Subject: Motorized variable vacuum capacitor for our matching networks

We build the RF matching networks on plasma etch and deposition tools. For their tuning element we need a motorized variable vacuum capacitor, about 1,000 a year, at no more than 900 euros each.

It must tune from 12 pF or less up to at least 450 pF, end to end within 3 s, in steps of 0.5 pF or finer. Coming to a setting from either side may make 0.5 pF of difference at most. It must hold its setting with the power off and last 40,000 full strokes. Our two-phase driver gives 24 V and up to 1.5 A a phase, and needs position feedback.

At 13.56 MHz it sees up to 8 kV peak and up to 110 A rms, and it is tested at 13 kV peak. It stands in clean, still air at 25 °C, without water cooling. Its surface may reach 125 °C. Keep at least 25 mm of air between live and earthed metal above the upper terminal.

The axis is vertical. The lower terminal takes four M5 screws on a 45 mm circle. Without its motor, the capacitor must also fit our hand-tuned networks: 115 mm between terminal faces, four M5 on a 55 mm circle in the upper one, round a 44.5 h7 spigot 5 mm high, and a 6.35 mm tuning shaft that ends 39 mm above that face.

With the motor, the upper connection is a vertical bar whose face is 63 mm from the axis, with two M4 screws 22 mm apart, 140 mm above the lower face. The earthed frame has two cheeks 61 mm apart, one on the bar's side, each with two M4 screws 18 mm apart, 195.5 mm above the lower face. Bar and cheeks are slotted in height.

There is room for 72 mm across over the lower 100 mm, and for 290 mm of height without leads. The whole unit may weigh 2 kg.

---

**What the network asks of it**

Sizes are in mm.

1. Two load cases rule. At 8 kV peak (5.66 kV rms) and 13.56 MHz, 110 A flows at 110 / (5,660 × 85.2 million) = 228 pF. Below that setting voltage is the limit, above it current and heat. I aim for a 15 kV test and 130 A, to have margin.

2. The hand-tuned networks fix the faces, spigot and shaft end. Electrodes, bellows and seals must share 115 of length.

**Getting 450 pF into a short stroke**

3. The gap is 0.52, which gives 13 / 0.52 = 25 kV/mm at the customer's test. A gap of 1.0 would be easier to hold, but in the same diameter it gives about 0.31 of the capacitance. It would need some 35 of overlap and a 38 stroke, and bellows worked as hard as these would then be over 200 long.

4. The electrodes are two like spirals of 0.2 × 14 copper strip, half a turn apart. Each has 25 half turns from radius 7. Concentric cylinders work as well electrically, but need about 25 different rings. The price decides for one wound form used twice.

5. The strips overlap by 11.5 along 2,358 of facing length: 0.00885 × 11.5 × 2,358 / 0.52 = 462 pF, plus about 10 pF of stray. A stroke of 14.3 draws their edges 2.8 apart.

**Moving an electrode inside a sealed vacuum**

6. Two bellows share the work. The inner one (22/32) parts air from vacuum. The outer one (35/50) has vacuum on both sides and carries the current, so a crack in it cannot leak air. One 35/50 bellows for both jobs would take 144 N of air load and about 226 N in all, against 180 N here.

7. Both are 316L, in place of the copper alloy usual in such bellows. The outer is clad with 0.06 of copper a face, over three skin depths of 0.018. They work from 79 down to 64.7, which is 0.98 to 0.80 of their free 80.8.

8. Air presses on the inner bellows with 0.101 × π/4 × 27² = 58 N, always toward full mesh. The bellows' springs, estimated at 7.5 N/mm together, add 7.5 × 16.1 = 121 N at the far end. The thread therefore stays loaded on one flank.

**Keeping a 0.52 gap open**

9. The moving electrode hangs on a 13.92 lead tube in a 14 bore, on the air side, so nothing rubs in the vacuum. They overlap by about 34 at full mesh. The strip's tip is about 33 below the bore's mouth, so play moves it 0.04 + 0.08 × 33 / 34 = 0.12 aside and leaves a gap of 0.40.

10. An alumina pin with two flats centres and keys the moving electrode for brazing. The bearing support is then screwed down while the electrode still sits on the pin. The 28.5 bore round its 28 neck lets it find that axis. In use the pin stands 0.5 clear.

11. The lead tube is chromium copper and the support aluminium, because they also lead the moving plate's heat to the top plate. The support's 20.95 tube stands inside the inner bellows and keeps it from bowing.

**Fine steps that stay put**

12. A rotating nut draws up an M8 × 1 screw that cannot turn, because the bellows hold it. One turn is 40 pF, so a 1.8° step is 0.2 pF. A 2 mm pitch would still give 0.4 pF, but its lead angle of about 5.4° is close to the friction angle of a greased thread (5.7° at 0.1). At 1 mm it is 2.5°.

13. The thread needs about 180 N × 3.7 mm × 0.22 = 0.15 N m, at a friction of 0.15, taken high here; I allow 0.18 for the whole drive. A NEMA 17 stepper gives 0.4 N m at standstill.

14. A flanged screw meets a step in the nut at full mesh. The lead screw's shoulder meets the support's floor 14.3 higher.

**An earthed motor on a live shaft**

15. The motor stands in line. Beside the live 66 ring, with 25 of air, its far side would be 33 + 25 + 42 = 100 from the axis, far outside the cheeks. In line the unit is 258 high.

16. A 76.5 standoff of glass-filled PPS carries the motor. A PEEK spacer with crossed tongues drives the shaft, takes up offset and plugs together blind. The hubs' faces are 31.5 apart.

17. Copper conducts from the top plate to the bar: a 2 mm terminal plate clamped under the ring, and a 1.5 mm strap, silver plated.

**How each piece is made at 1,000 a year**

- Ceramic tube and pin (alumina): pressed, fired, ground only where they fit.
- Fixed, top and moving plates, collars (oxygen-free copper): turned, the plates also milled or drilled; spigots centre the braze stack and tapped holes are blind.
- Spirals (oxygen-free copper): wound from round-edged strip, so one thickness and a steadily growing radius.
- Bellows: formed, with cuffs that fit turned seats.
- Lead tube, lead screw (304), nut (CuSn12), tuning shaft (303), support, hubs and ring (6061-T6), spacer: turned, then milled or drilled.
- Standoff: injection moulded in one piece between two mould halves, with a core from each end, hence 0.6° of draft on the flanges and 1° in the bore.
- Terminal plate (copper ETP) and bracket (DC01): laser cut, the bracket bent between reliefs.
- Strap: punched, tapped and bent, with all thread collars on one side.

**Bought**

Stepper with encoder, F10-18M thrust bearing, spring pin, screws, washers, clinch nuts and plugs.

**Order of assembly**

1. Clean the vacuum parts. With the higher-melting filler, braze pin and fixed spiral to the fixed plate, and lead tube, moving spiral and bellows to the moving plate.
2. Mesh the electrodes in the open until the pin's flats enter their pocket.
3. Stack collar, ceramic, collar and weighted top plate; seal in the vacuum furnace.
4. Tighten the lead screw. Screw the support down while air holds the electrode on the pin.
5. Fit bearing and nut, lift the electrode clear, then fit stop screw, tuning shaft and cross pin.
6. Screw strap to terminal plate and clamp it with the ring, at 0.8 N m.
7. Fit lower hub, spacer, standoff, bracket, and the motor with its hub.
8. Home on the full-mesh stop and record the capacitance curve.

**Check against the brief**

- At least 450 pF: met, 472 pF without the field round the strips' edges, about 498 with it.
- 12 pF or less: to be tested; estimated at 10 to 12. If it is more, the stroke must grow.
- Steps: met, 0.2 pF against 0.5.
- Either side within 0.5 pF: to be tested. The coupling's two joints have about 0.7° of play together, which is 0.08 pF. Guide play can weigh more: 0.10 off centre adds 462 × (0.10 / 0.52)² / 2 = 9 pF, so the tube must be kept to one side of its bore.
- Within 3 s: 14.3 turns take 1.4 s at 600 rpm plus ramps; torque at speed to be tested.
- Driver and feedback: met, 24 V, 1.2 A a phase of the 1.5, with encoder, which also needs 5 V; the buyer must say if that is at hand.
- Holds without power: to be tested. The thread locks itself while its friction stays above about 0.04, and grease on a carbon coating makes that friction low. If it creeps, the motor needs a brake.
- 13 kV test: to be tested. With guide play the field is 13 / 0.40 = 33 kV/mm, and 36 at the tolerance limits. The field also pulls an off-centre electrode further aside. At 15 kV I estimate it stable to 0.176 off centre, while plays at their tolerance limits give 0.158. This is the thinnest margin in the design; a closer guide fit must widen it.
- 110 A and 125 °C surface: to be tested. At an estimated 6 milliohms the loss is 110² × 0.006 = 73 W. The body sheds about 12 W/m²K × 0.0235 m² × 100 K = 28 W to still air. Unless the buyer's bar and lower mount can draw off most of the rest, it needs fins. The outer bellows' middle folds may reach 375 °C at 130 A.
- 40,000 strokes: to be tested at 110 A, with the folds hot; the copper cladding sets the life, estimated at 50,000 or more.
- Air gap: met, 31.5 between hubs against 25.
- Terminals, spigot, shaft, bar and cheeks: met at the given sizes, but three screw heads stand 0.4 above the spigot's 5: their notches must go from 2 to 2.4 deep.
- Room: met, 65 of 72 across over the lower 100, and 258 of 290 high.
- Mass: met, about 1.8 kg of 2, of which the motor is 0.3.
- 900 euros: not costed; quotes must come before release. Wound spirals, one collar and one spiral form used twice, a standard motor and a single moulded piece serve it.

Weak spots, still open: the M5 threads lie in annealed copper and take 0.8 N m at most, so they need inserts unless the buyer can keep to that, and a capacitor that fails its voltage test is replaced whole.

design.py (build123d, millimetres) builds the pieces and their assembly, and ends with product, the parts list, where each made piece names the folder of its shop programs. Its other words: bodies: what moves as one, the first standing still; joins: how the copies of a body hold; joints: a tree, each at 0 in the pose drawn; flexible: thin and springy; stops: copies that meet at the end of a range; couples: gears, screws, belts and cables; springs: their two ends; order: each copy with the way it comes from, and how far; show: about six seconds of the product at work; part_of: the larger machine; yearly: how many are made in a year; spec: the ratings, loads, sizes and flows of such a product; harnesses: wires and cables with their ends, holds and runs, cut to length; fills: oil, gas, sand, potting or vacuum in a vessel, not drawn.

FILE: design.py
"""Motorized variable vacuum capacitor: 10 to 500 pF in 14.3 turns, 15 kV test."""
from math import cos, pi, radians, sin, sqrt, tan

from build123d import *


# Screws: pitch and clearance hole by thread size
PITCH = {3: 0.5, 4: 0.7, 5: 0.8, 6: 1, 8: 1}  # the lead screw is M8 fine
CLEAR = {3: 3.4, 4: 4.5, 5: 5.5}
CAP_HEAD = {3: (5.5, 2.5), 4: (7, 3), 5: (8.5, 4)}  # ISO 4762: head, key
WASHER = {3: (3.2, 6, 0.5), 4: (4.3, 8, 0.5)}  # ISO 7092: bore, outside, thickness
LOCK_WASHER = {3: (3.1, 5.6, 1), 4: (4.1, 7, 1.2), 5: (5.1, 8.8, 1.6)}  # DIN 7980
EDGE = 0.3  # broken edges
PLAY, COATED_PLAY = 0.05, 0.08  # on a diameter, in braze seats and running fits

# Vacuum envelope
BODY_D, BODY_H = 65, 115
CERAMIC_Z, CERAMIC_H, CERAMIC_EDGE = 21, 65, 0.8
CERAMIC_BORE = 55
REGISTER_D, REGISTER_H = 60.5, 1  # a ground recess in each end: at braze heat the collar grows to fill it and is centred
COLLAR_D, COLLAR_H = 60, 17.5
COLLAR_BORE, FOOT_BORE, FOOT_T, LAP = 58, 54, 0.8, 3
LOWER_FOOT_Z, UPPER_FOOT_Z = CERAMIC_Z + REGISTER_H, CERAMIC_Z + CERAMIC_H - REGISTER_H
FIXED_RIM, FIXED_ROUND = LOWER_FOOT_Z - COLLAR_H, 1
FIXED_T, TOP_RECESS = 9, 53
TOP_SEAM, TOP_RIM, TOP_ROUND = UPPER_FOOT_Z + COLLAR_H, 9.5, 0.6
TOP_Z = TOP_SEAM - LAP
TOP_H = BODY_H - TOP_Z
TOP_BORE = 28.5  # lets the bearing support be set on the electrode's axis after brazing
FIXED_CIRCLE, TOP_CIRCLE = 45, 55
TAPPED = {3: (6.3, 7.1), 4: (7.2, 8.6), 5: (6.4, 7.7), 6: (10.5, 12.2)}  # depths of tap and drill
FIXED_TAPPED = (5.2, 6.5)

# Electrodes: two like spirals of half circles, half a turn apart, each brazed into a vee groove in its plate
STRIP_T, STRIP_H, GAP, END_GAP = 0.2, 14, 0.52, 2.2
VEE_H, VEE_ANGLE, STRIP_SUNK = 0.4, 60, 0.3
SPIRAL_R, HALF_TURNS = 7, 25
SPIRAL_STEP = STRIP_T + GAP
SPIRAL_RADII = [SPIRAL_R + k * SPIRAL_STEP for k in range(HALF_TURNS)]
SPIRAL_CENTRES = [Rot(Z=180 * k) * Pos(X=-SPIRAL_STEP / 2) for k in range(HALF_TURNS)]
STROKE, OVERLAP = 14.3, STRIP_H - STRIP_SUNK - END_GAP
MIN_PF = 10
FRINGE = 0.65  # the field round the strips' edges acts as so much more overlap
MAX_PF = MIN_PF + 0.00885 * (OVERLAP + FRINGE) / GAP * sum(2 * pi * (r + SPIRAL_STEP / 2) for r in SPIRAL_RADII[:-1])

# Moving plate, bellows and guide
MOVING_Z = FIXED_T + OVERLAP + 2 * END_GAP
MOVING_D, MOVING_T, MOVING_BOSS_D, CUFF, CUFF_LEAD_IN, SOCKET_H = 52, 2, 34, 1.5, 0.8, 2
SEAT = CUFF + CUFF_LEAD_IN
MOVING_H = MOVING_T + SEAT + CUFF
VENT_D, VENT_CIRCLE, VENTS = 1.5, 35.6, 4
SEAL_BELLOWS, CURRENT_BELLOWS, BELLOWS_L = (22, 32), (35, 50), 79  # inside, outside
SEAL_SEAT_D, CURRENT_SEAT_D = SEAL_BELLOWS[1] + COATED_PLAY, CURRENT_BELLOWS[1] + 0.2  # the copper cladding takes 0.12 of that
PIN_D, PIN_FLATS, PIN_PLAY, PIN_EDGE, POCKET_CORNER = 10, 8, 0.03, 0.2, 2
FIXED_POCKET, MOVING_POCKET, PIN_CLEAR = 3, 0.8, 0.5
PIN_Z = FIXED_T - FIXED_POCKET
PIN_L = MOVING_Z - PIN_CLEAR - PIN_Z
SQUEEZE = 0.5  # in the furnace the electrode rests on the pin, and the weighted top plate presses the bellows into their seats
BELLOWS_Z, BELLOWS_FREE = MOVING_Z + MOVING_T, BELLOWS_L + PIN_CLEAR + MOVING_POCKET + SQUEEZE
TUBE_D, TUBE_L, TUBE_BORE, TUBE_FLATS, SPANNER_H = 14, 52, 5, 12, 3
TUBE_Z = BELLOWS_Z + SEAT - SOCKET_H
TUBE_TOP = TUBE_Z + TUBE_L

# Screw drive
LEAD_D, STUD_D, STUD_L, STUD_RELIEF, LEAD_PLAIN, THREAD_LEAD_IN = 8, 6, 9, (4.6, 2), 5, 0.8
SHOULDER_D, SHOULDER_FLATS = 12, 10
BOSS_D, BOSS_BORE, BOSS_TOP, FLOOR_T, FLOOR_HOLE = 21, 18.2, BODY_H + 22, 2, 9.3
FLANGE_D, FLANGE_T, FLANGE_CIRCLE, NOTCH_W, NOTCH_H = 44.5, 5, 38, 7, 2
NECK_D, NECK_H = TOP_BORE - 0.5, 6  # under the flange: stiffens the guide against the electrodes' sideways pull
NOSE_CLEAR, NOSE_ROUND = 0.8, 1.5
SUPPORT_Z = BELLOWS_Z + SEAT + STROKE + NOSE_CLEAR
FLOOR_Z = TUBE_TOP + SPANNER_H + STROKE  # the floor's underside is the stop at least capacitance
BEARING_BORE, BEARING_D, BEARING_H, RACE_T, BALL_D, BALLS = 10, 18, 5.5, 1.8, 2.4, 10  # thrust bearing F10-18M
BEARING_Z = FLOOR_Z + FLOOR_T
NUT_D, NUT_SPIGOT, NUT_THREAD_L, NUT_BORE, NUT_LAND = 16, 3.5, 10, 10, 4
NUT_Z = BEARING_Z + BEARING_H - NUT_SPIGOT
NUT_L = BOSS_TOP - NUT_Z
STOP_Z = NUT_Z + NUT_THREAD_L  # the step in the nut is the stop at most capacitance; the motor homes on it slowly
LEAD_L = STOP_Z - TUBE_TOP
SHAFT_D, SHAFT_L, SHAFT_TOP, PLUG_L, SHAFT_COLLAR_D = 6.35, 16, BODY_H + 39, 9, 13  # quarter-inch tuning shaft
SHAFT_PLAY, FLAT_L, FLAT_AT, SLOT_W, SLOT_H = 0.02, 10, 6 - SHAFT_D / 2, 1.5, 2.5
SHAFT_Z = BOSS_TOP - PLUG_L
CROSS_PIN_D, CROSS_PIN_L, CROSS_PIN_Z = 2, 16, BOSS_TOP - 6
PORT_D, PORT_Z = 3, (CROSS_PIN_Z, BODY_H - 8)  # across the support: for the pin's punch, and to let the bellows breathe

# Terminal plate, strap and ring
TERMINAL_T, TERMINAL_W, TERMINAL_END, TERMINAL_CORNER = 2, 60, 48, 1
TERMINAL_BORE = FLANGE_D + 0.5
STRAP_Z = RING_Z = BODY_H + TERMINAL_T
STRAP_T, STRAP_W, STRAP_X, STRAP_L, STRAP_H, STRAP_BEND, STRAP_CORNER = 1.5, 50, 35.5, 27.5, 32, 1.5, 2
STRAP_SCREW_X, STRAP_SCREW_PITCH, STRAP_TAP_H, STRAP_TAP_PITCH, BURR_H = 41.5, 15, 23, 22, 1.2
RING_D, RING_T, SINK_D = 66, 10, 9
RING_BORE, RING_RECESS, SINK_H = 29, 4, 6
RING_SPIGOT_D, PEG_D, PEG_PITCH, PEG_HOLE, PEG_H = 32.8, 3, 36, 3.1, 1.5  # centre the standoff and the bracket

# Standoff and bracket
STANDOFF_Z = RING_Z + RING_T
STANDOFF_D, STANDOFF_H, STANDOFF_ROOT = 39.5, 76.5, 1.5
STANDOFF_BORE, BORE_DRAFT, DRAFT = 33, 1, 0.6
BASE_W, BASE_CORNER, BASE_CIRCLE, HEAD_CORNER = 44.5, 3, 51, 1
END_T, SCREW_SEAT = 5.5, 5.2  # the flanges at the parting, and under a washer
RELIEF_W, RELIEF_L, HEAD_ROOT = 6.4, 18, 0.8  # flutes that let the NEMA 17 screws in, and the upper root
BRACKET_Z = STANDOFF_Z + STANDOFF_H
BRACKET_T, BRACKET_L, BRACKET_BEND, EAR_H, EAR_CORNER, CLINCH_DROP = 2, 61, 1, 15, 2, 10
EAR_W, EAR_RELIEF = 32, (4.5, 2)  # the ears are bent down between square corners
CLINCH_PITCH, CLINCH_SHANK, CLINCH_HOLE, PILOT_HOLE = 18, 5.4, 5.44, 22.2

# NEMA 17 stepper with encoder
MOTOR_Z = BRACKET_Z + BRACKET_T
MOTOR_W, MOTOR_CORNER, CAP_NOTCH = 42, 4.5, (1, 20, 1.3)
FRONT_CAP, STATOR, REAR_CAP, ENCODER_BASE, COVER, LID, LID_W = 7.5, 22, 10, 1.5, 10.5, 1.3, 37
MOTOR_L = FRONT_CAP + STATOR + REAR_CAP
MOTOR_HOLES, MOTOR_TAP, PILOT_D, PILOT_H = 31, 4.5, 22, 2
ROTOR_D, ROTOR_L, ROTOR_FLAT_AT, ROTOR_FLAT_L = 5, 20, 2, 15

# Insulating cross-slide coupling
HUB_D, HUB_L, SET_SCREW_Z, SET_SCREW_L = 18, 13, 5, 6
TONGUE_W, TONGUE_L, TONGUE_LEAD_IN, TONGUE_H = 5, 4.8, 1, 5  # the last is the depth of its slot
SPACER_EYE = 7  # the shafts' ends stand loosely in it and keep the spacer near the axis
FLOAT = 0.6  # end play for the stack's tolerances; each hub is set flush with its shaft's end
ROTOR_END = MOTOR_Z - ROTOR_L
SPACER_L = ROTOR_END - FLOAT - SHAFT_TOP
GROOVE_D, GROOVE_W, GROOVE_PITCH, GROOVES = 11, 3, 5.5, 5  # lengthen the creepage path to 66

LEADS_Y = 26
MOTOR_PLUG, MOTOR_PLUG_AT, MOTOR_PLUG_LEAN = (9.8, 4.5, 6.9), (34.5, LEADS_Y, 287), 38
ENCODER_PLUG, ENCODER_PLUG_AT, ENCODER_PLUG_LEAN = (11, 2.8, 5), (27, LEADS_Y, 295.5), 20
MOTOR_TIE, ENCODER_TIE, TIE_LEAN = (30, LEADS_Y, 237), (25.5, LEADS_Y, 242), 20

UP = (Align.CENTER, Align.CENTER, Align.MIN)
DOWN = (Align.CENTER, Align.CENTER, Align.MAX)
OUTWARD = (Align.MIN, Align.CENTER, Align.MIN)


def rounds(*steps, mode=Mode.ADD):
    """Cylinders on the axis of the piece in hand, each (diameter, from z, to z)."""
    for d, low, high in steps:
        with Locations((0, 0, low)):
            Cylinder(d / 2, high - low, align=UP, mode=mode)


def bores(*steps):
    rounds(*steps, mode=Mode.SUBTRACT)


def rims(piece, *circles):
    """The circular edges of a piece, each (diameter, z)."""
    return [e for e in piece.edges().filter_by(GeomType.CIRCLE) for d, z in circles
            if abs(e.radius - d / 2) + abs(e.arc_center.Z - z) < 0.001]


def tapped(size, depths=None):
    """A blind tapped hole, down from each place in hand."""
    thread, drill = depths or TAPPED[size]
    Cylinder(size / 2, thread, align=DOWN, mode=Mode.SUBTRACT)
    Cylinder((size - PITCH[size]) / 2, drill, align=DOWN, mode=Mode.SUBTRACT)


def open_slot(width):
    """A slot that runs outward from each place in hand."""
    Circle(width / 2)
    Rectangle(2 * width, width, align=(Align.MIN, Align.CENTER))


def flats(across, low, high):
    """Two flats on the piece in hand, facing +y and -y."""
    with Locations((0, 0, low)), PolarLocations(across / 2, 2, 90):
        Box(across, across, high - low, align=OUTWARD, mode=Mode.SUBTRACT)


FIXED_HOLES = PolarLocations(FIXED_CIRCLE / 2, 4).locations
TOP_HOLES = PolarLocations(TOP_CIRCLE / 2, 4).locations
FLANGE_HOLES = PolarLocations(FLANGE_CIRCLE / 2, 3, 90).locations
VENT_HOLES = PolarLocations(VENT_CIRCLE / 2, VENTS).locations
BASE_HOLES = PolarLocations(BASE_CIRCLE / 2, 4, 45).locations
HEAD_HOLES = PolarLocations(MOTOR_HOLES / sqrt(2), 4, 45).locations
PEGS = PolarLocations(PEG_PITCH / 2, 2).locations
TAB_HOLES = [Pos(STRAP_SCREW_X, k * STRAP_SCREW_PITCH) for k in (-1, 0, 1)]


def make_spiral(section):
    with BuildPart() as spiral:
        for centre, radius in zip(SPIRAL_CENTRES, SPIRAL_RADII):
            with BuildSketch(centre * Rot(X=90)), Locations((radius, 0)):
                add(section)
            revolve(axis=Axis.Z.located(centre), revolution_arc=180)
    return spiral.part


def make_spiral_electrode():
    return make_spiral(Pos(Y=STRIP_H / 2) * SlotOverall(STRIP_H, STRIP_T, rotation=90))


def make_electrode_seat(pocket):
    """What is cut into a plate, to either side of its face: the spiral's groove and the pin's pocket, whose corners vent it."""
    half = VEE_H * tan(radians(VEE_ANGLE / 2))
    groove = make_spiral(Polygon((0, -VEE_H), (half, 0), (0, VEE_H), (-half, 0)))
    with BuildPart() as seat:
        with BuildSketch():
            RectangleRounded(PIN_D, PIN_FLATS, POCKET_CORNER)
        extrude(amount=pocket, both=True)
        add(groove)
    return seat.part


def make_fixed_blank():
    with BuildPart() as blank:
        rounds((COLLAR_D, 0, FIXED_RIM), (COLLAR_BORE - PLAY, FIXED_RIM, FIXED_T))
        fillet(rims(blank, (COLLAR_D, 0)), FIXED_ROUND)
        chamfer(rims(blank, (COLLAR_D, FIXED_RIM), (COLLAR_BORE - PLAY, FIXED_T)), EDGE)
    return blank.part


def make_fixed_plate():
    seat = make_electrode_seat(FIXED_POCKET)
    with BuildPart() as plate:
        add(make_fixed_blank())
        with Locations(Rot(X=180)), Locations(FIXED_HOLES):
            tapped(5, FIXED_TAPPED)
        add(Pos(Z=FIXED_T) * seat, mode=Mode.SUBTRACT)
    return plate.part


def make_collar():
    """The foot lies on the ceramic; the thin wall yields as the braze cools."""
    with BuildPart() as collar:
        rounds((COLLAR_D, 0, COLLAR_H))
        bores((FOOT_BORE, 0, FOOT_T), (COLLAR_BORE, FOOT_T, COLLAR_H))
        chamfer(rims(collar, (COLLAR_BORE, COLLAR_H)), EDGE)
    return collar.part


def make_ceramic_tube(stock=0):
    recess, depth = REGISTER_D - 2 * stock, REGISTER_H - stock
    with BuildPart() as tube:
        rounds((BODY_D, 0, CERAMIC_H))
        chamfer(tube.edges().filter_by(GeomType.CIRCLE), CERAMIC_EDGE)
        bores((CERAMIC_BORE, 0, CERAMIC_H), (recess, 0, depth), (recess, CERAMIC_H - depth, CERAMIC_H))
    return tube.part


def make_top_plate():
    slope, mouth = (BODY_D - COLLAR_D) / 2, BELLOWS_Z + BELLOWS_L - SEAT - TOP_Z
    with BuildPart() as plate:
        rounds((COLLAR_BORE - PLAY, 0, LAP), (COLLAR_D, LAP, TOP_H), (BODY_D, TOP_H - TOP_RIM, TOP_H))
        with Locations((0, 0, TOP_H - TOP_RIM)):
            Cone(COLLAR_D / 2, BODY_D / 2, slope, align=DOWN)
        bores((TOP_RECESS, 0, mouth), (CURRENT_SEAT_D, 0, mouth + SEAT), (SEAL_SEAT_D, 0, mouth + 2 * SEAT), (TOP_BORE, 0, TOP_H))
        chamfer(rims(plate, (COLLAR_BORE - PLAY, 0), (TOP_RECESS, 0), (TOP_BORE, TOP_H)), EDGE)
        chamfer(rims(plate, (CURRENT_SEAT_D, mouth), (SEAL_SEAT_D, mouth + SEAT)), CUFF_LEAD_IN)
        fillet(rims(plate, (BODY_D, TOP_H)), TOP_ROUND)
        with Locations((0, 0, TOP_H)):
            with Locations(TOP_HOLES):
                tapped(5)
            with Locations(FLANGE_HOLES):
                tapped(3)
    return plate.part


def make_guide_pin(stock=0):
    """Centres the moving electrode and keys its angle until it is brazed and its guide is screwed down; in use it stands clear."""
    grown = 2 * stock - PIN_PLAY
    with BuildPart() as pin:
        rounds((PIN_D + grown, -stock, PIN_L + stock))
        flats(PIN_FLATS + grown, -stock, PIN_L + stock)
        chamfer(pin.edges().filter_by(Axis.Z, reverse=True), PIN_EDGE + 2 * stock)
    return pin.part


def make_moving_blank():
    with BuildPart() as blank:
        rounds((MOVING_D, 0, MOVING_T + CUFF), (MOVING_BOSS_D, 0, MOVING_H))
        bores((SEAL_SEAT_D, MOVING_T + SEAT, MOVING_H), (TUBE_D, TUBE_Z - MOVING_Z, MOVING_H))
        fillet(rims(blank, (MOVING_D, 0), (MOVING_D, MOVING_T + CUFF)), EDGE)
        chamfer(rims(blank, (SEAL_SEAT_D, MOVING_H), (TUBE_D, MOVING_T + SEAT)), EDGE)
    return blank.part


def make_moving_plate():
    seat = make_electrode_seat(MOVING_POCKET)
    with BuildPart() as plate:
        add(make_moving_blank())
        with BuildSketch(Plane.XY.offset(MOVING_T)):
            Circle(CURRENT_SEAT_D / 2)
            Circle(MOVING_BOSS_D / 2, mode=Mode.SUBTRACT)
        extrude(amount=CUFF, mode=Mode.SUBTRACT)
        with Locations(VENT_HOLES):  # vacuum on both sides of the current bellows
            Hole(VENT_D / 2)
        add(Rot(Z=180) * seat, mode=Mode.SUBTRACT)
    return plate.part


def make_lead_tube():
    """Slides greased in the bearing support, on the air side, and leads the moving electrode's heat into it."""
    outside = TUBE_D - COATED_PLAY
    with BuildPart() as tube:
        rounds((outside, 0, TUBE_L))
        chamfer(tube.edges().filter_by(GeomType.CIRCLE), EDGE)
        Hole(TUBE_BORE / 2)  # vents its braze seat
        flats(TUBE_FLATS, TUBE_L - SPANNER_H, TUBE_L)
        with Locations((0, 0, TUBE_L)):
            tapped(STUD_D)
    return tube.part


def make_ring(bore, outside, height):
    with BuildPart() as ring:
        rounds((outside, 0, height))
        Hole(bore / 2)
    return ring.part


def make_sealing_bellows():
    """Both bellows are trimmed at a crest: each end is a cuff, sized to the outside diameter, with an inturned lip."""
    return make_ring(*SEAL_BELLOWS, BELLOWS_L)  # the room that its folds and cuffs fill


def make_current_bellows():
    return make_ring(*CURRENT_BELLOWS, BELLOWS_L)  # the room that its folds and cuffs fill


def make_lead_screw():
    neck, relief = STUD_RELIEF
    with BuildPart() as screw:
        rounds((LEAD_D, 0, LEAD_L), (SHOULDER_D, 0, SPANNER_H), (neck, -relief, 0), (STUD_D, -STUD_L, -relief))
        chamfer(rims(screw, (LEAD_D, LEAD_L), (STUD_D, -STUD_L)), THREAD_LEAD_IN)
        flats(SHOULDER_FLATS, 0, SPANNER_H)
        with Locations((0, 0, LEAD_L)):
            tapped(4)
    return screw.part


def make_bearing_support():
    """Its long tube guides the lead tube, takes its heat to the top plate, and keeps the sealing bellows from bowing."""
    floor, flange, top = FLOOR_Z - SUPPORT_Z, BODY_H - SUPPORT_Z, BOSS_TOP - SUPPORT_Z
    spigot = FLANGE_D - SHAFT_PLAY  # 44.5 h7 centres the ring
    with BuildPart() as support:
        rounds((BOSS_D - PLAY, 0, flange), (NECK_D, flange - NECK_H, flange), (spigot, flange, flange + FLANGE_T), (BOSS_D, flange, top))
        bores((TUBE_D, 0, floor), (FLOOR_HOLE, 0, top), (BOSS_BORE, floor + FLOOR_T, top))
        fillet(rims(support, (BOSS_D - PLAY, 0)), NOSE_ROUND)
        chamfer(rims(support, (TUBE_D, 0), (NECK_D, flange - NECK_H), (spigot, flange + FLANGE_T), (BOSS_D, top), (BOSS_BORE, top)), EDGE)
        with BuildSketch(Plane.XY.offset(flange + FLANGE_T)), Locations(FLANGE_HOLES):
            open_slot(NOTCH_W)
        extrude(amount=-NOTCH_H, mode=Mode.SUBTRACT)
        with Locations(FLANGE_HOLES):
            Hole(CLEAR[3] / 2)
        with Locations([Pos(Z=z - SUPPORT_Z) * Rot(Y=90) for z in PORT_Z]):
            Hole(PORT_D / 2)
    return support.part


def make_adjusting_nut():
    land, spigot = BOSS_BORE - COATED_PLAY, BEARING_BORE - SHAFT_PLAY  # the land runs greased in the boss
    with BuildPart() as nut:
        rounds((spigot, 0, NUT_SPIGOT), (NUT_D, NUT_SPIGOT, NUT_L), (land, NUT_L - NUT_LAND, NUT_L))
        bores((LEAD_D, 0, NUT_THREAD_L), (NUT_BORE, NUT_THREAD_L, NUT_L))
        chamfer(rims(nut, (land, NUT_L), (land, NUT_L - NUT_LAND), (NUT_BORE, NUT_L), (spigot, 0)), EDGE)
        with Locations(Pos(Z=CROSS_PIN_Z - NUT_Z) * Rot(Y=90)):
            Hole(CROSS_PIN_D / 2)
    return nut.part


def make_tuning_shaft():
    plug, shaft, top = NUT_BORE - SHAFT_PLAY, SHAFT_D - SHAFT_PLAY, SHAFT_TOP - SHAFT_Z
    with BuildPart() as piece:
        rounds((plug, 0, PLUG_L), (SHAFT_COLLAR_D, PLUG_L, top - SHAFT_L), (shaft, PLUG_L, top))  # the collar seats on the nut
        chamfer(rims(piece, (SHAFT_COLLAR_D, top - SHAFT_L), (plug, 0), (shaft, top)), EDGE)
        with Locations((0, 0, top - FLAT_L)), PolarLocations(FLAT_AT, 2, angular_range=180):
            Box(SHAFT_D, SHAFT_D, FLAT_L, align=OUTWARD, mode=Mode.SUBTRACT)
        with Locations(Pos(Z=top) * Rot(Z=45)):
            Box(NUT_BORE, SLOT_W, SLOT_H, align=DOWN, mode=Mode.SUBTRACT)
        with Locations(Pos(Z=CROSS_PIN_Z - SHAFT_Z) * Rot(Y=90)):
            Hole(CROSS_PIN_D / 2)
    return piece.part


def make_hub(bore):
    with BuildPart() as hub:
        rounds((HUB_D, 0, HUB_L))
        chamfer(hub.edges().filter_by(GeomType.CIRCLE), EDGE)
        Hole(bore / 2)
        with BuildSketch(Plane.YZ), Locations((0, HUB_L)):
            Rectangle(TONGUE_W, 2 * TONGUE_H)
            RegularPolygon(TONGUE_W / 2 + TONGUE_LEAD_IN, 4)
        extrude(amount=HUB_D, both=True, mode=Mode.SUBTRACT)
        with Locations((0, 0, SET_SCREW_Z)), PolarLocations(HUB_D / 2, 2, angular_range=180), Locations(Rot(Y=90)):
            Hole(3 / 2, HUB_D / 2)
    return hub.part


def make_shaft_hub():
    return make_hub(SHAFT_D)


def make_motor_hub():
    return make_hub(ROTOR_D)


def make_spacer_blank():
    with BuildPart() as blank:
        rounds((HUB_D, -TONGUE_L, SPACER_L + TONGUE_L))
        with BuildSketch(Plane.XZ), Locations((HUB_D / 2, SPACER_L / 2)), GridLocations(0, GROOVE_PITCH, 1, GROOVES):
            Rectangle(HUB_D - GROOVE_D, GROOVE_W)
        revolve(mode=Mode.SUBTRACT)
    return blank.part


def make_coupling_spacer():
    with BuildPart() as spacer:
        add(make_spacer_blank())
        for z, angle in ((-TONGUE_L, 90), (SPACER_L, 0)):
            with Locations((0, 0, z)), PolarLocations((TONGUE_W - PLAY) / 2, 2, angle):
                Box(HUB_D, HUB_D, TONGUE_L, align=OUTWARD, mode=Mode.SUBTRACT)
        levels = spacer.edges().filter_by(GeomType.LINE).group_by(Axis.Z)
        chamfer(levels[0] + levels[-1], TONGUE_LEAD_IN)
        with Locations((0, 0, -TONGUE_L), (0, 0, SPACER_L + TONGUE_L)):
            Hole(SPACER_EYE / 2, TONGUE_H)
    return spacer.part


def make_terminal_plate():
    with BuildPart() as plate:
        with BuildSketch() as outline:
            Rectangle(TERMINAL_END, TERMINAL_W, align=(Align.MIN, Align.CENTER))
            fillet(outline.vertices().group_by(Axis.X)[-1], TERMINAL_CORNER)
            Circle(TERMINAL_W / 2)
        extrude(amount=TERMINAL_T)
        Hole(TERMINAL_BORE / 2)
        with BuildSketch(), Locations(TOP_HOLES[1:]):
            open_slot(CLEAR[5])
        extrude(amount=TERMINAL_T, mode=Mode.SUBTRACT)
        with Locations(TOP_HOLES[0]):
            Hole(CLEAR[5] / 2)
        with Locations(TAB_HOLES):
            Hole(CLEAR[4] / 2)
    return plate.part


def make_strap():
    with BuildPart() as strap:
        with BuildSketch(Plane.XZ) as side:
            Rectangle(STRAP_L, STRAP_H, align=Align.MIN)
            with Locations((-STRAP_T, STRAP_T)):
                Rectangle(STRAP_L, STRAP_H, align=Align.MIN, mode=Mode.SUBTRACT)
            fillet(side.vertices().sort_by_distance((STRAP_L, 0))[1], STRAP_BEND)
            fillet(side.vertices().sort_by_distance((STRAP_L, 0))[0], STRAP_BEND + STRAP_T)
        extrude(amount=STRAP_W / 2, both=True)
        fillet(strap.edges().filter_by(Axis.Z).group_by(Axis.X)[0] + strap.edges().filter_by(Axis.X).group_by(Axis.Z)[-1], STRAP_CORNER)
        foot = [Pos(-STRAP_X, 0, STRAP_T) * hole for hole in TAB_HOLES]
        upright = [Pos(STRAP_L - STRAP_T, k * STRAP_TAP_PITCH / 2, STRAP_TAP_H) * Rot(Y=-90) for k in (-1, 1)]
        with Locations(foot + upright):  # drawn collars, tapped M4
            Cylinder((4 + STRAP_T) / 2, BURR_H, align=UP)
            Hole(4 / 2, STRAP_T)
    return strap.part


def make_adapter_ring():
    with BuildPart() as ring:
        rounds((RING_D, 0, RING_T), (RING_SPIGOT_D, 0, RING_T + PEG_H))
        bores((FLANGE_D, 0, RING_RECESS), (RING_BORE, 0, RING_T + PEG_H))
        chamfer(rims(ring, (RING_D, 0), (RING_D, RING_T), (FLANGE_D, 0), (RING_SPIGOT_D, RING_T + PEG_H)), EDGE)
        with Locations((0, 0, RING_T)), Locations(TOP_HOLES):
            CounterBoreHole(CLEAR[5] / 2, SINK_D / 2, SINK_H)
        with Locations(BASE_HOLES):
            Hole(3 / 2)
    return ring.part


def make_standoff():
    """Moulded between halves that part at x = 0, over a core from each end."""
    with BuildPart() as standoff:
        for z, width, corner in ((0, BASE_W, BASE_CORNER), (STANDOFF_H, MOTOR_W, HEAD_CORNER)):
            with BuildPart() as flange:
                with Locations((0, 0, z - END_T)):
                    Box(width / 2, width, 2 * END_T, align=OUTWARD)
                draft(flange.faces().filter_by(Axis.X, reverse=True), Plane.YZ, DRAFT)
                fillet(flange.edges().filter_by(Axis.Z).group_by(Axis.X)[-1], corner)
        mirror(about=Plane.YZ)
        split(bisect_by=Plane.XY)
        split(bisect_by=Plane.XY.offset(STANDOFF_H), keep=Keep.BOTTOM)
        with BuildSketch(Plane.YZ) as wall:
            Rectangle(STANDOFF_D / 2, STANDOFF_H, align=Align.MIN)
            Rectangle(BASE_W / 2 - EDGE, SCREW_SEAT, align=Align.MIN)
            with Locations((0, STANDOFF_H - SCREW_SEAT)):
                Rectangle(MOTOR_W / 2 - EDGE, SCREW_SEAT, align=Align.MIN)
            for z, root in ((SCREW_SEAT, STANDOFF_ROOT), (STANDOFF_H - SCREW_SEAT, HEAD_ROOT)):
                fillet(wall.vertices().sort_by_distance((STANDOFF_D / 2, z))[0], root)
        revolve()
        for z, holes, length in ((SCREW_SEAT, BASE_HOLES, RELIEF_L), (STANDOFF_H - SCREW_SEAT, HEAD_HOLES, -RELIEF_L)):
            with BuildSketch(Plane.XY.offset(z)), Locations([Pos(h.position) * Rot(Z=0 if h.position.X > 0 else 180) for h in holes]):
                open_slot(RELIEF_W)
            extrude(amount=length, mode=Mode.SUBTRACT)
            with Locations((0, 0, z)), Locations(holes):
                Hole(CLEAR[3] / 2, END_T)
        with BuildSketch():
            Circle(STANDOFF_BORE / 2)
        extrude(amount=STANDOFF_H, taper=BORE_DRAFT, mode=Mode.SUBTRACT)
        with Locations(PEGS):
            rounds((PEG_D, STANDOFF_H, STANDOFF_H + PEG_H))
    return standoff.part


CLINCH_PLACES = [Rot(Z=side) * Pos(BRACKET_L / 2 - BRACKET_T, k * CLINCH_PITCH / 2, BRACKET_T - CLINCH_DROP) * Rot(Y=-90)
                 for side in (0, 180) for k in (-1, 1)]


def bracket_top():
    """The flat part of the bracket, with a notch for each ear."""
    Rectangle(BRACKET_L, MOTOR_W)
    with GridLocations(BRACKET_L, 0, 2, 1):
        Rectangle(2 * EAR_RELIEF[0], EAR_W + 2 * EAR_RELIEF[1], mode=Mode.SUBTRACT)


def make_motor_bracket():
    with BuildPart() as bracket:
        with BuildSketch(Plane.XZ) as side:
            with Locations((0, BRACKET_T)):
                Rectangle(BRACKET_L, EAR_H, align=(Align.CENTER, Align.MAX))
            Rectangle(BRACKET_L - 2 * BRACKET_T, EAR_H, align=(Align.CENTER, Align.MAX), mode=Mode.SUBTRACT)
            fillet(side.vertices().group_by(Axis.Y)[1], BRACKET_BEND)
            fillet(side.vertices().group_by(Axis.Y)[-1], BRACKET_BEND + BRACKET_T)
        extrude(amount=EAR_W / 2, both=True)
        fillet(bracket.edges().filter_by(Axis.X).group_by(Axis.Z)[0], EAR_CORNER)
        with BuildSketch():
            bracket_top()
        extrude(amount=BRACKET_T)
        Hole(PILOT_HOLE / 2)  # NEMA 17 seat
        with Locations(HEAD_HOLES):
            Hole(CLEAR[3] / 2)
        with Locations(PEGS):
            Hole(PEG_HOLE / 2)
        with Locations(CLINCH_PLACES):
            Hole(CLINCH_HOLE / 2, BRACKET_T)
    return bracket.part


# Bought parts


def make_motor_block(low, height, width=MOTOR_W):
    """A length of the motor's square section."""
    with BuildPart() as block:
        with Locations((0, 0, low)):
            Box(width, width, height, align=UP)
        chamfer(block.edges().filter_by(Axis.Z), MOTOR_CORNER)
        fillet(block.edges().filter_by(Axis.Z), 1.5)
    return block.part


def make_motor_front_cap():
    with BuildPart() as cap:
        add(make_motor_block(0, FRONT_CAP))
        chamfer(cap.edges().group_by(Axis.Z)[-1], EDGE)
        with PolarLocations(MOTOR_W / 2, 4):
            Box(*CAP_NOTCH, align=UP, mode=Mode.SUBTRACT)
        rounds((PILOT_D, -PILOT_H, 0))
        Hole(ROTOR_D / 2 + PLAY)
        with Locations(HEAD_HOLES):
            Hole(3 / 2, MOTOR_TAP)
    return cap.part


def make_motor_rear_cap():
    with BuildPart() as cap:
        add(make_motor_block(MOTOR_L - REAR_CAP, REAR_CAP))
        chamfer(cap.edges().group_by(Axis.Z)[-1], 0.7)
        add(make_motor_block(MOTOR_L, ENCODER_BASE, MOTOR_W - 0.5))
    return cap.part


def make_encoder_cover():
    with BuildPart() as cover:
        add(make_motor_block(MOTOR_L + ENCODER_BASE, COVER))
        fillet(cover.edges().group_by(Axis.Z)[-1], 1)
        add(make_motor_block(MOTOR_L + ENCODER_BASE + COVER, LID, LID_W))
        fillet(cover.edges().group_by(Axis.Z)[-1], 1)
    return cover.part


def make_motor_shaft():
    with BuildPart() as shaft:
        rounds((ROTOR_D, -ROTOR_L, FRONT_CAP - EDGE))
        chamfer(rims(shaft, (ROTOR_D, -ROTOR_L)), EDGE)
        with Locations((0, ROTOR_FLAT_AT, -ROTOR_L)):
            Box(ROTOR_D, ROTOR_D, ROTOR_FLAT_L, align=(Align.CENTER, Align.MIN, Align.MIN), mode=Mode.SUBTRACT)
    return shaft.part


def make_plug(size, ways, pitch):
    """A crimp housing: wires enter at z = 0, the contacts' lances show on the -y side."""
    width, depth, length = size
    with BuildPart() as plug:
        Box(width, depth, length, align=UP)
        chamfer(plug.edges().filter_by(Axis.Y).group_by(Axis.Z)[-1], 0.6)
        with GridLocations(width, 0, 2, 1):
            Box(0.8, depth, length / 4, align=UP)
        with GridLocations(pitch, 0, ways, 1):
            with Locations((0, 0, length)):
                Box(pitch / 2, pitch / 2, length, mode=Mode.SUBTRACT)
            with Locations((0, -depth / 2, 0.35 * length), (0, -depth / 2, 0.75 * length)):
                Box(pitch / 2, 0.8, 0.3 * length, mode=Mode.SUBTRACT)
    return plug.part


def make_bearing_race(bore, outside):
    with BuildPart() as race:
        add(make_ring(bore, outside, RACE_T))
        chamfer(rims(race, (bore, 0), (outside, 0)), EDGE)
        with Locations((0, 0, BEARING_H / 2 + PLAY)):
            Torus((BEARING_BORE + BEARING_D) / 4, BALL_D / 2 + PLAY, mode=Mode.SUBTRACT)
    return race.part


def make_bearing_balls():
    with BuildPart() as balls:
        Cylinder(BEARING_D / 2 - 0.2, 0.8)
        Hole(BEARING_BORE / 2 + 0.2)
        with PolarLocations((BEARING_BORE + BEARING_D) / 4, BALLS):
            Sphere(BALL_D / 2)
    return balls.part


def make_cap_screw(size, length):
    head, key = CAP_HEAD[size]
    with BuildPart() as screw:
        rounds((size, -length, 0), (head, 0, size))
        chamfer(rims(screw, (size, -length), (head, size)), size / 10)
        with BuildSketch(Plane.XY.offset(size)):
            RegularPolygon(key / 2, 6, major_radius=False)
        extrude(amount=-0.55 * size, mode=Mode.SUBTRACT)
    return screw.part


def make_stop_screw():
    with BuildPart() as screw:
        rounds((4, -6, 0), (9.4, 0, 0.8), (7.2, 0, 2.2))
        fillet(rims(screw, (7.2, 2.2)), 1.3)
        with BuildSketch(Plane.XY.offset(2.2)):
            RegularPolygon(2.5 / 2, 6, major_radius=False)
        extrude(amount=-1.3, mode=Mode.SUBTRACT)
    return screw.part


def make_support_screw():
    with BuildPart() as screw:
        rounds((3, -8, 0), (5.6, 0, 2.4))
        fillet(rims(screw, (5.6, 2.4)), 1.2)
        with Locations((0, 0, 2.4)), Locations(Rot(), Rot(Z=90)):
            Box(3, 0.6, 1.5, align=DOWN, mode=Mode.SUBTRACT)
    return screw.part


def make_set_screw():
    with BuildPart() as screw:
        rounds((3, -SET_SCREW_L, 0))
        chamfer(rims(screw, (3, -SET_SCREW_L)), 0.35)
        with BuildSketch():
            RegularPolygon(1.5 / 2, 6, major_radius=False)
        extrude(amount=-2.3, mode=Mode.SUBTRACT)
    return screw.part


def make_lock_washer(size):
    with BuildPart() as washer:
        add(make_ring(*LOCK_WASHER[size]))
        with Locations(Pos(X=size) * Rot(X=30)):
            Box(1.5 * size, 0.2, size, mode=Mode.SUBTRACT)
    return washer.part


def make_cross_pin():
    with BuildPart() as pin:
        Cylinder(CROSS_PIN_D / 2, CROSS_PIN_L)
        chamfer(pin.edges().filter_by(GeomType.CIRCLE), 0.2)
        Hole(CROSS_PIN_D / 2 - 0.4)
        with Locations((0, -CROSS_PIN_D / 2)):
            Box(0.25, CROSS_PIN_D, CROSS_PIN_L, mode=Mode.SUBTRACT)
    return pin.part


def make_clinch_nut():
    with BuildPart() as nut:
        rounds((CLINCH_SHANK, -0.9, 0), (7.9, 0, 2))
        chamfer(rims(nut, (7.9, 2)), EDGE)
        Hole(4 / 2)
    return nut.part

# Faces that the washers lie on, and the places of the hubs
FLIP = Rot(X=180)
M3_SEATS = [Pos(Z=STANDOFF_Z + SCREW_SEAT) * hole for hole in BASE_HOLES] + [Pos(Z=BRACKET_Z - SCREW_SEAT) * hole * FLIP for hole in HEAD_HOLES]
M4_SEATS = [Pos(Z=BODY_H) * hole * FLIP for hole in TAB_HOLES]
M5_SEATS = [Pos(Z=STANDOFF_Z - SINK_H) * hole for hole in TOP_HOLES]
SHAFT_HUB_AT, MOTOR_HUB_AT = Pos(Z=SHAFT_TOP - HUB_L), Pos(Z=ROTOR_END + HUB_L) * Rot(Z=90) * FLIP
SET_SCREWS = [hub * Rot(Z=angle) * Pos(tip + SET_SCREW_L, 0, SET_SCREW_Z) * Rot(Y=90) for hub, angle, tip in (
    (SHAFT_HUB_AT, 0, FLAT_AT), (SHAFT_HUB_AT, 90, FLAT_AT), (MOTOR_HUB_AT, 90, ROTOR_D / 2), (MOTOR_HUB_AT, 0, ROTOR_FLAT_AT))]

if __name__ == "__main__":
    collar, spiral, motor = make_collar(), make_spiral_electrode(), Pos(Z=MOTOR_Z)
    assembly = Compound(children=[
        Pos() * make_fixed_plate(),  # Fixed plate-1
        Pos(Z=LOWER_FOOT_Z) * FLIP * collar,  # Collar-1
        Pos(Z=CERAMIC_Z) * make_ceramic_tube(),  # Ceramic tube-1
        Pos(Z=UPPER_FOOT_Z) * collar,  # Collar-2
        Pos(Z=TOP_Z) * make_top_plate(),  # Top plate-1
        Pos(Z=PIN_Z) * make_guide_pin(),  # Guide pin-1
        Pos(Z=FIXED_T - STRIP_SUNK) * spiral,  # Spiral electrode-1
        Pos(Z=MOVING_Z + STRIP_SUNK - STRIP_H) * Rot(Z=180) * spiral,  # Spiral electrode-2
        Pos(Z=MOVING_Z) * make_moving_plate(),  # Moving plate-1
        Pos(Z=TUBE_Z) * make_lead_tube(),  # Lead tube-1
        Pos(Z=BELLOWS_Z + SEAT) * make_sealing_bellows(),  # Sealing bellows-1
        Pos(Z=BELLOWS_Z) * make_current_bellows(),  # Current bellows-1
        Pos(Z=TUBE_TOP) * make_lead_screw(),  # Lead screw-1
        Pos(Z=STOP_Z) * make_stop_screw(),  # Stop screw-1
        Pos(Z=SUPPORT_Z) * make_bearing_support(),  # Bearing support-1
        *[Pos(Z=BODY_H + FLANGE_T - NOTCH_H) * hole * make_support_screw() for hole in FLANGE_HOLES],  # Support screw
        Pos(Z=BEARING_Z) * make_bearing_race(BEARING_BORE + 0.2, BEARING_D),  # Bearing housing washer-1
        Pos(Z=BEARING_Z + BEARING_H / 2) * make_bearing_balls(),  # Bearing balls-1
        Pos(Z=BEARING_Z + BEARING_H) * FLIP * make_bearing_race(BEARING_BORE, BEARING_D - 0.2),  # Bearing shaft washer-1
        Pos(Z=NUT_Z) * make_adjusting_nut(),  # Adjusting nut-1
        Pos(Z=SHAFT_Z) * make_tuning_shaft(),  # Tuning shaft-1
        Pos(Z=CROSS_PIN_Z) * Rot(Y=90) * make_cross_pin(),  # Cross pin-1
        SHAFT_HUB_AT * make_shaft_hub(),  # Shaft hub-1
        Pos(Z=SHAFT_TOP) * make_coupling_spacer(),  # Coupling spacer-1
        MOTOR_HUB_AT * make_motor_hub(),  # Motor hub-1
        *[place * make_set_screw() for place in SET_SCREWS],  # Set screw
        Pos(Z=BODY_H) * make_terminal_plate(),  # Terminal plate-1
        Pos(STRAP_X, 0, STRAP_Z) * make_strap(),  # Strap-1
        *[seat * make_ring(*WASHER[4]) for seat in M4_SEATS],  # Strap washer
        *[seat * Pos(Z=WASHER[4][2]) * make_lock_washer(4) for seat in M4_SEATS],  # Strap lock washer
        *[seat * Pos(Z=WASHER[4][2] + LOCK_WASHER[4][2]) * make_cap_screw(4, 8) for seat in M4_SEATS],  # Strap screw
        Pos(Z=RING_Z) * make_adapter_ring(),  # Adapter ring-1
        *[seat * make_lock_washer(5) for seat in M5_SEATS],  # Ring lock washer
        *[seat * Pos(Z=LOCK_WASHER[5][2]) * make_cap_screw(5, 12) for seat in M5_SEATS],  # Ring screw
        Pos(Z=STANDOFF_Z) * make_standoff(),  # Standoff-1
        *[seat * make_ring(*WASHER[3]) for seat in M3_SEATS],  # Standoff washer
        *[seat * Pos(Z=WASHER[3][2]) * make_lock_washer(3) for seat in M3_SEATS],  # Standoff lock washer
        *[seat * Pos(Z=WASHER[3][2] + LOCK_WASHER[3][2]) * make_cap_screw(3, 12) for seat in M3_SEATS],  # Standoff screw
        Pos(Z=BRACKET_Z) * make_motor_bracket(),  # Motor bracket-1
        *[Pos(Z=BRACKET_Z) * place * make_clinch_nut() for place in CLINCH_PLACES],  # Clinch nut
        motor * make_motor_front_cap(),  # Motor front cap-1
        motor * make_motor_block(FRONT_CAP, STATOR),  # Motor stator-1
        motor * make_motor_rear_cap(),  # Motor rear cap-1
        motor * make_encoder_cover(),  # Encoder-1
        motor * make_motor_shaft(),  # Motor shaft-1
        Pos(MOTOR_PLUG_AT) * Rot(0, MOTOR_PLUG_LEAN, 180) * make_plug(MOTOR_PLUG, 4, 2),  # Motor plug-1
        Pos(ENCODER_PLUG_AT) * Rot(Y=ENCODER_PLUG_LEAN) * make_plug(ENCODER_PLUG, 10, 1),  # Encoder plug-1
    ])


def copies(name, last, first=1):
    return [f"{name}-{n}" for n in range(first, last + 1)]


def put(names, way=(0, 0, 1), travel=100):
    return {"put": [names] if isinstance(names, str) else names, "from": way, "travel": travel}


def standoff_screws(first, up):
    """Washers and screws come in from the side, between the flanges, in pairs."""
    return [{"put": copies(f"Standoff {part}", n + 1, n), "path": [[0, 0, 12.5 * up], [0, 30 * side, 0]]}
            for part in ("washer", "lock washer", "screw") for n, side in ((first, 1), (first + 2, -1))]


def thread(male, size, low, high):
    return {"male": male, "d": size, "pitch": PITCH[size], "from": [0, 0, low], "to": [0, 0, high]}


def leaning(angle):
    return Vector(sin(radians(angle)), 0, cos(radians(angle)))


def leads(name, kind, unit, z, loop, tie, rise, cover, plug_at, lean, wires):
    """Leads that leave the back of the motor, loop down, are tied once and rise to their plug."""
    plug = f"{name} plug-1"
    return {"name": f"{name} leads",
            "ends": {"unit": {"on": unit, "by": "lead", "at": [0, MOTOR_W / 2, z], "out": [0, 1, 0], "row": [1, 0, 0]},
                     "plug": {"on": plug, "drawn": plug, "by": kind, "at": plug_at, "out": leaning(lean + 180), "row": leaning(lean + 90)}},
            "holds": {hold: {"at": Vector(tie) + leaning(TIE_LEAN) * step, "along": leaning(TIE_LEAN)} for hold, step in (("below", -8.5), ("above", 1.5))},
            "runs": [["unit", *loop, "below"], {"via": ["below", 10, "above"], "cover": "white ties"}, {"via": ["above", *rise, "plug"], **cover}],
            "wires": [[net, f"unit.{n}", f"plug.{pin}", wire, amps] for n, (net, pin, wire, amps) in enumerate(wires, 1)]}


MADE = {
    "Fixed plate": ("copper OFHC", "silver"), "Collar": ("copper OFHC", "silver"), "Top plate": ("copper OFHC", "silver"),
    "Ceramic tube": ("ceramic Al2O3", "white ceramic"), "Guide pin": ("ceramic Al2O3", "white ceramic"),
    "Spiral electrode": ("copper OFHC", "copper"), "Moving plate": ("copper OFHC", "copper"),
    "Sealing bellows": ("stainless steel 316L", "stainless steel"), "Current bellows": ("stainless steel 316L", "copper"),
    "Lead tube": ("copper CuCr1Zr", "nickel"), "Lead screw": ("stainless steel 304", "dark grey dlc"),
    "Bearing support": ("aluminium 6061-T6", "aluminium"), "Adjusting nut": ("bronze CuSn12", "bronze"),
    "Tuning shaft": ("stainless steel 303", "stainless steel"), "Coupling spacer": ("PEEK", "#b9a88c plastic"),
    "Shaft hub": ("aluminium 6061-T6", "aluminium"), "Motor hub": ("aluminium 6061-T6", "aluminium"),
    "Terminal plate": ("copper ETP", "copper"), "Strap": ("copper ETP", "silver"), "Adapter ring": ("aluminium 6061-T6", "aluminium"),
    "Standoff": ("PPS-GF40", "black plastic"), "Motor bracket": ("steel DC01", "nickel"),
}
THREADS = {"Lead screw": [thread(True, LEAD_D, LEAD_PLAIN, LEAD_L), thread(True, STUD_D, -STUD_L, -STUD_RELIEF[1])],
           "Lead tube": [thread(False, STUD_D, TUBE_L - TAPPED[STUD_D][0], TUBE_L)],
           "Adjusting nut": [thread(False, LEAD_D, 0, NUT_THREAD_L)]}
MOTOR = "NEMA 17 stepper motor, 42 x 39.5, D shaft 5 x 20, 0.4 N m, 24 V 1.2 A 6 W, with 5 V optical encoder"
BEARING = "thrust ball bearing F10-18M, 10 x 18 x 5.5"
MOTOR_COPIES = ["Motor front cap-1", "Motor stator-1", "Motor rear cap-1", "Encoder-1", "Motor shaft-1"]
TRAVEL = 360 * STROKE / PITCH[LEAD_D]  # degrees, clockwise from above
BELOW, RIGHT, BEHIND = (0, 0, -1), (1, 0, 0), (0, 1, 0)

product = {
    "name": "Motorized variable vacuum capacitor",
    "yearly": 1000,
    "part_of": "RF matching network",
    "pieces": {
        **{name: {"folder": name.lower().replace(" ", "_"), "material": material, "finish": finish, "threads": THREADS.get(name, [])}
           for name, (material, finish) in MADE.items()},
        "Motor front cap": {"bought": MOTOR, "material": "die-cast aluminium", "finish": "aluminium", "grams": 26, "threads": [
            {"male": False, "d": 3, "pitch": PITCH[3], "from": hole.position, "to": hole.position + (0, 0, MOTOR_TAP)} for hole in HEAD_HOLES]},
        "Motor stator": {"bought": MOTOR, "material": "laminated steel", "finish": "black paint", "grams": 215},
        "Motor rear cap": {"bought": MOTOR, "material": "die-cast aluminium", "finish": "aluminium", "grams": 35},
        "Encoder": {"bought": MOTOR, "material": "PBT-GF30", "finish": "black plastic", "grams": 15},
        "Motor shaft": {"bought": MOTOR, "material": "stainless steel 303", "finish": "ground steel", "grams": 4},
        "Motor plug": {"bought": "crimp plug JST PH 4", "material": "PA6", "finish": "white plastic", "grams": 0.3},
        "Encoder plug": {"bought": "crimp plug JST SH 10", "material": "PA6", "finish": "white plastic", "grams": 0.2},
        **{f"Bearing {part}": {"bought": BEARING, "material": "bearing steel 100Cr6", "finish": "ground steel", "grams": grams}
           for part, grams in (("housing washer", 2.2), ("balls", 1.2), ("shaft washer", 2.2))},
        "Cross pin": {"bought": "slotted spring pin ISO 8752 2 x 16, heavy duty, 2.82 kN", "material": "spring steel", "grams": 0.24, "flexible": True},
        "Stop screw": {"bought": "flanged button head socket screw M4 x 6", "material": "stainless steel 304", "grams": 1.3, "threads": [thread(True, 4, 0, -6)]},
        "Support screw": {"bought": "ISO7045 M3x8"},
        "Set screw": {"bought": "ISO4026 M3x6"},
        **{name: {"bought": size, "material": "stainless steel 304", "finish": "stainless steel"} for name, size in {
            "Ring screw": "ISO4762 M5x12", "Strap screw": "ISO4762 M4x8", "Standoff screw": "ISO4762 M3x12", "Clinch nut": "CLINCH M4",
            "Strap washer": "small washer ISO 7092 M4, 4.3 x 8 x 0.5", "Standoff washer": "small washer ISO 7092 M3, 3.2 x 6 x 0.5",
            "Ring lock washer": "spring lock washer M5, DIN 7980, square section, 5.1 x 8.8 x 1.6",
            "Strap lock washer": "spring lock washer M4, DIN 7980, square section, 4.1 x 7 x 1.2",
            "Standoff lock washer": "spring lock washer M3, DIN 7980, square section, 3.1 x 5.6 x 1"}.items()},
    },
    "bodies": {
        "frame": ["Fixed plate-1"],
        # The spacer also slides in the hubs' slots where the two shafts are out of line
        "drive": ["Motor shaft-1", "Motor hub-1", "Coupling spacer-1", "Shaft hub-1", *copies("Set screw", 4),
                  "Tuning shaft-1", "Cross pin-1", "Adjusting nut-1", "Bearing shaft washer-1"],
        "electrode": ["Lead tube-1", "Moving plate-1", "Spiral electrode-2", "Lead screw-1", "Stop screw-1"],
    },
    "joins": [
        # Both bellows are brazed to the moving plate as well, and keep it from turning; that end stands under springs
        *[[a, b, "braze"] for a, b in (  # degreased and etched, then sealed with silver-copper foil in the vacuum furnace
            ("Guide pin-1", "Fixed plate-1"), ("Spiral electrode-1", "Fixed plate-1"), ("Collar-1", "Fixed plate-1"),
            ("Collar-1", "Ceramic tube-1"), ("Collar-2", "Ceramic tube-1"), ("Collar-2", "Top plate-1"),
            ("Sealing bellows-1", "Top plate-1"), ("Current bellows-1", "Top plate-1"),
            ("Lead tube-1", "Moving plate-1"), ("Spiral electrode-2", "Moving plate-1"))],
        *[[screw, into, "glue"] for screws, into in (  # thread locker
            (["Lead screw-1"], "Lead tube-1"), (["Stop screw-1"], "Lead screw-1"),
            (copies("Set screw", 2), "Shaft hub-1"), (copies("Set screw", 4, 3), "Motor hub-1"),
            (copies("Support screw", 3) + copies("Ring screw", 4), "Top plate-1")) for screw in screws],
        ["Cross pin-1", "Adjusting nut-1", "press"], ["Cross pin-1", "Tuning shaft-1", "press"],
        *[[nut, "Motor bracket-1", "press"] for nut in copies("Clinch nut", 4)],  # clinched: the sheet flows into an undercut
    ],
    "joints": [
        {"name": "tune", "type": "hinge", "on": "frame", "moves": "drive", "at": [0, 0, BEARING_Z + BEARING_H], "axis": [0, 0, -1], "range": [0, TRAVEL]},
        {"name": "lift", "type": "slide", "on": "frame", "moves": "electrode", "at": [0, 0, MOVING_Z], "axis": [0, 0, 1], "range": [0, STROKE]},
    ],
    "couples": [{"follows": "lift", "drive": "tune", "ratio": PITCH[LEAD_D] / 360, "between": ["Lead screw-1", "Adjusting nut-1"]}],
    "stops": [{"joint": "lift", "at": 0, "between": ["Stop screw-1", "Adjusting nut-1"]},
              {"joint": "lift", "at": STROKE, "between": ["Lead screw-1", "Bearing support-1"]}],
    # The return is the air, 58 N on the sealing bellows. With both bellows' spring it pulls the screw toward full mesh
    # with 70 N at maximum capacitance and 180 N at minimum; only the bellows are listed
    "springs": [{"copy": name, "from": ["electrode", [0, 0, z]], "to": ["frame", [0, 0, z + BELLOWS_L]]}
                for name, z in (("Sealing bellows-1", BELLOWS_Z + SEAT), ("Current bellows-1", BELLOWS_Z))],
    "fills": [{"in": "Ceramic tube-1", "of": "vacuum", "litres": 0.15}],
    "harnesses": [
        leads("Motor", "JST PH 4", "Motor rear cap-1", MOTOR_Z + MOTOR_L - REAR_CAP / 2, [48, [3, 31, 230], [16, 28, 221]], MOTOR_TIE,
              [50, [32, LEADS_Y, 254], [29.5, LEADS_Y, 274]], {}, MOTOR_PLUG_AT, MOTOR_PLUG_LEAN,
              [(net, pin, f"AWG26 {colour}", 1.2) for net, pin, colour in (("A+", 1, "orange"), ("A-", 2, "blue"), ("B+", 3, "yellow"), ("B-", 4, "red"))]),
        leads("Encoder", "JST SH 10", "Encoder-1", MOTOR_Z + MOTOR_L + ENCODER_BASE + COVER / 2, [44, [4, 31, 243], [16, 28, 230]], ENCODER_TIE,
              [53, [28.5, LEADS_Y, 256], [24.5, LEADS_Y, 282]], {"cover": "twisted"}, ENCODER_PLUG_AT, ENCODER_PLUG_LEAN,
              [(net, pin, f"AWG28 {colour}", 0.05) for net, pin, colour in (
                  ("FG", 1, "black"), ("EZ+", 3, "yellow"), ("EZ-", 4, "white"), ("EB+", 5, "brown"), ("EB-", 6, "white"),
                  ("GND", 7, "black"), ("EA-", 8, "white"), ("EA+", 9, "blue"), ("+5V", 10, "red"))]),
    ],
    # Each electrode is brazed first, with a higher-melting filler. They are meshed in the open until the pin's flats enter their pocket.
    # After sealing, two nested tube spanners tighten the lead screw (3 N m). The support's screws are tightened (0.4 N m) while the air
    # still holds the electrode on the pin; then the nut lifts it clear. The ring's screws take 0.8 N m.
    # The plugs come crimped to the motor's leads. Each piece is listed once
    "order": [
        {"group": "moving electrode", "steps": [{"put": ["Moving plate-1"]}, put("Lead tube-1"), put("Spiral electrode-2", BELOW),
                                                put("Sealing bellows-1"), put("Current bellows-1")]},
        {"put": ["Fixed plate-1"]},
        *map(put, ["Guide pin-1", "Spiral electrode-1", "@moving electrode", "Collar-1", "Ceramic tube-1", "Collar-2", "Top plate-1",
                   "Lead screw-1", "Bearing support-1", copies("Support screw", 3),
                   ["Bearing housing washer-1", "Bearing balls-1", "Bearing shaft washer-1"],
                   "Adjusting nut-1", "Stop screw-1", "Tuning shaft-1"]),
        put("Cross pin-1", RIGHT),
        {"group": "terminal", "steps": [{"put": ["Terminal plate-1"]}, put("Strap-1"),
                                        *[put(copies(f"Strap {part}", 3), BELOW, 12) for part in ("washer", "lock washer", "screw")]]},
        *map(put, ["@terminal", "Adapter ring-1", copies("Ring lock washer", 4), copies("Ring screw", 4), "Shaft hub-1"]),
        {"put": ["Set screw-1"], "path": [[12, 0, 0], [0, 0, 30]]}, put("Set screw-2", BEHIND), put("Coupling spacer-1"), put("Standoff-1"),
        *standoff_screws(1, 1),
        {"group": "bracket", "steps": [{"put": ["Motor bracket-1"]}, put(copies("Clinch nut", 2), (-1, 0, 0), 5), put(copies("Clinch nut", 4, 3), RIGHT, 5)]},
        put("@bracket"),
        {"group": "motor", "steps": [{"put": MOTOR_COPIES}, put("Motor hub-1", BELOW), put("Set screw-3", RIGHT), put("Set screw-4", BEHIND)]},
        put("@motor"),
        *standoff_screws(5, -1),
        put(["Motor plug-1", "Encoder plug-1"], BEHIND),
    ],
    "show": [{"move": {"tune": TRAVEL}, "seconds": 3}, {"move": {"tune": 0}, "seconds": 3}],
    "spec": {
        "mates": [["Fixed plate-1", "PCD 45"], ["Top plate-1", "PCD 55"], ["Strap-1", "M4"], ["Clinch nut-1", "M4"],
                  ["Motor bracket-1", "NEMA 17 mount", [0, 0, MOTOR_Z], [0, 0, 1]]],
        "vacuum": ["Fixed plate-1", "Collar-1", "Ceramic tube-1", "Collar-2", "Top plate-1", "Sealing bellows-1", "Moving plate-1",
                   "Current bellows-1", "Guide pin-1", *copies("Spiral electrode", 2)],
        "mbar": 1e-6, "grams": 1800, "picofarads": [MIN_PF, round(MAX_PF)],
        "test_kv": 15, "working_kv": 9, "rf_amps": 130, "range_c": [10, 125],
        "rpm": 600, "volts": 24, "watts": 6,  # the motor; its driver and fuse are in the matching network
        "loads": [{"joint": "lift", "newtons": 180}, {"joint": "tune", "newton_metres": 0.18}],
        "work": [{"drive": "tune", "by": "motor", "out": "lift", "travel": STROKE, "newtons": 180, "rated": 180}],  # the motor at full speed
    },
}
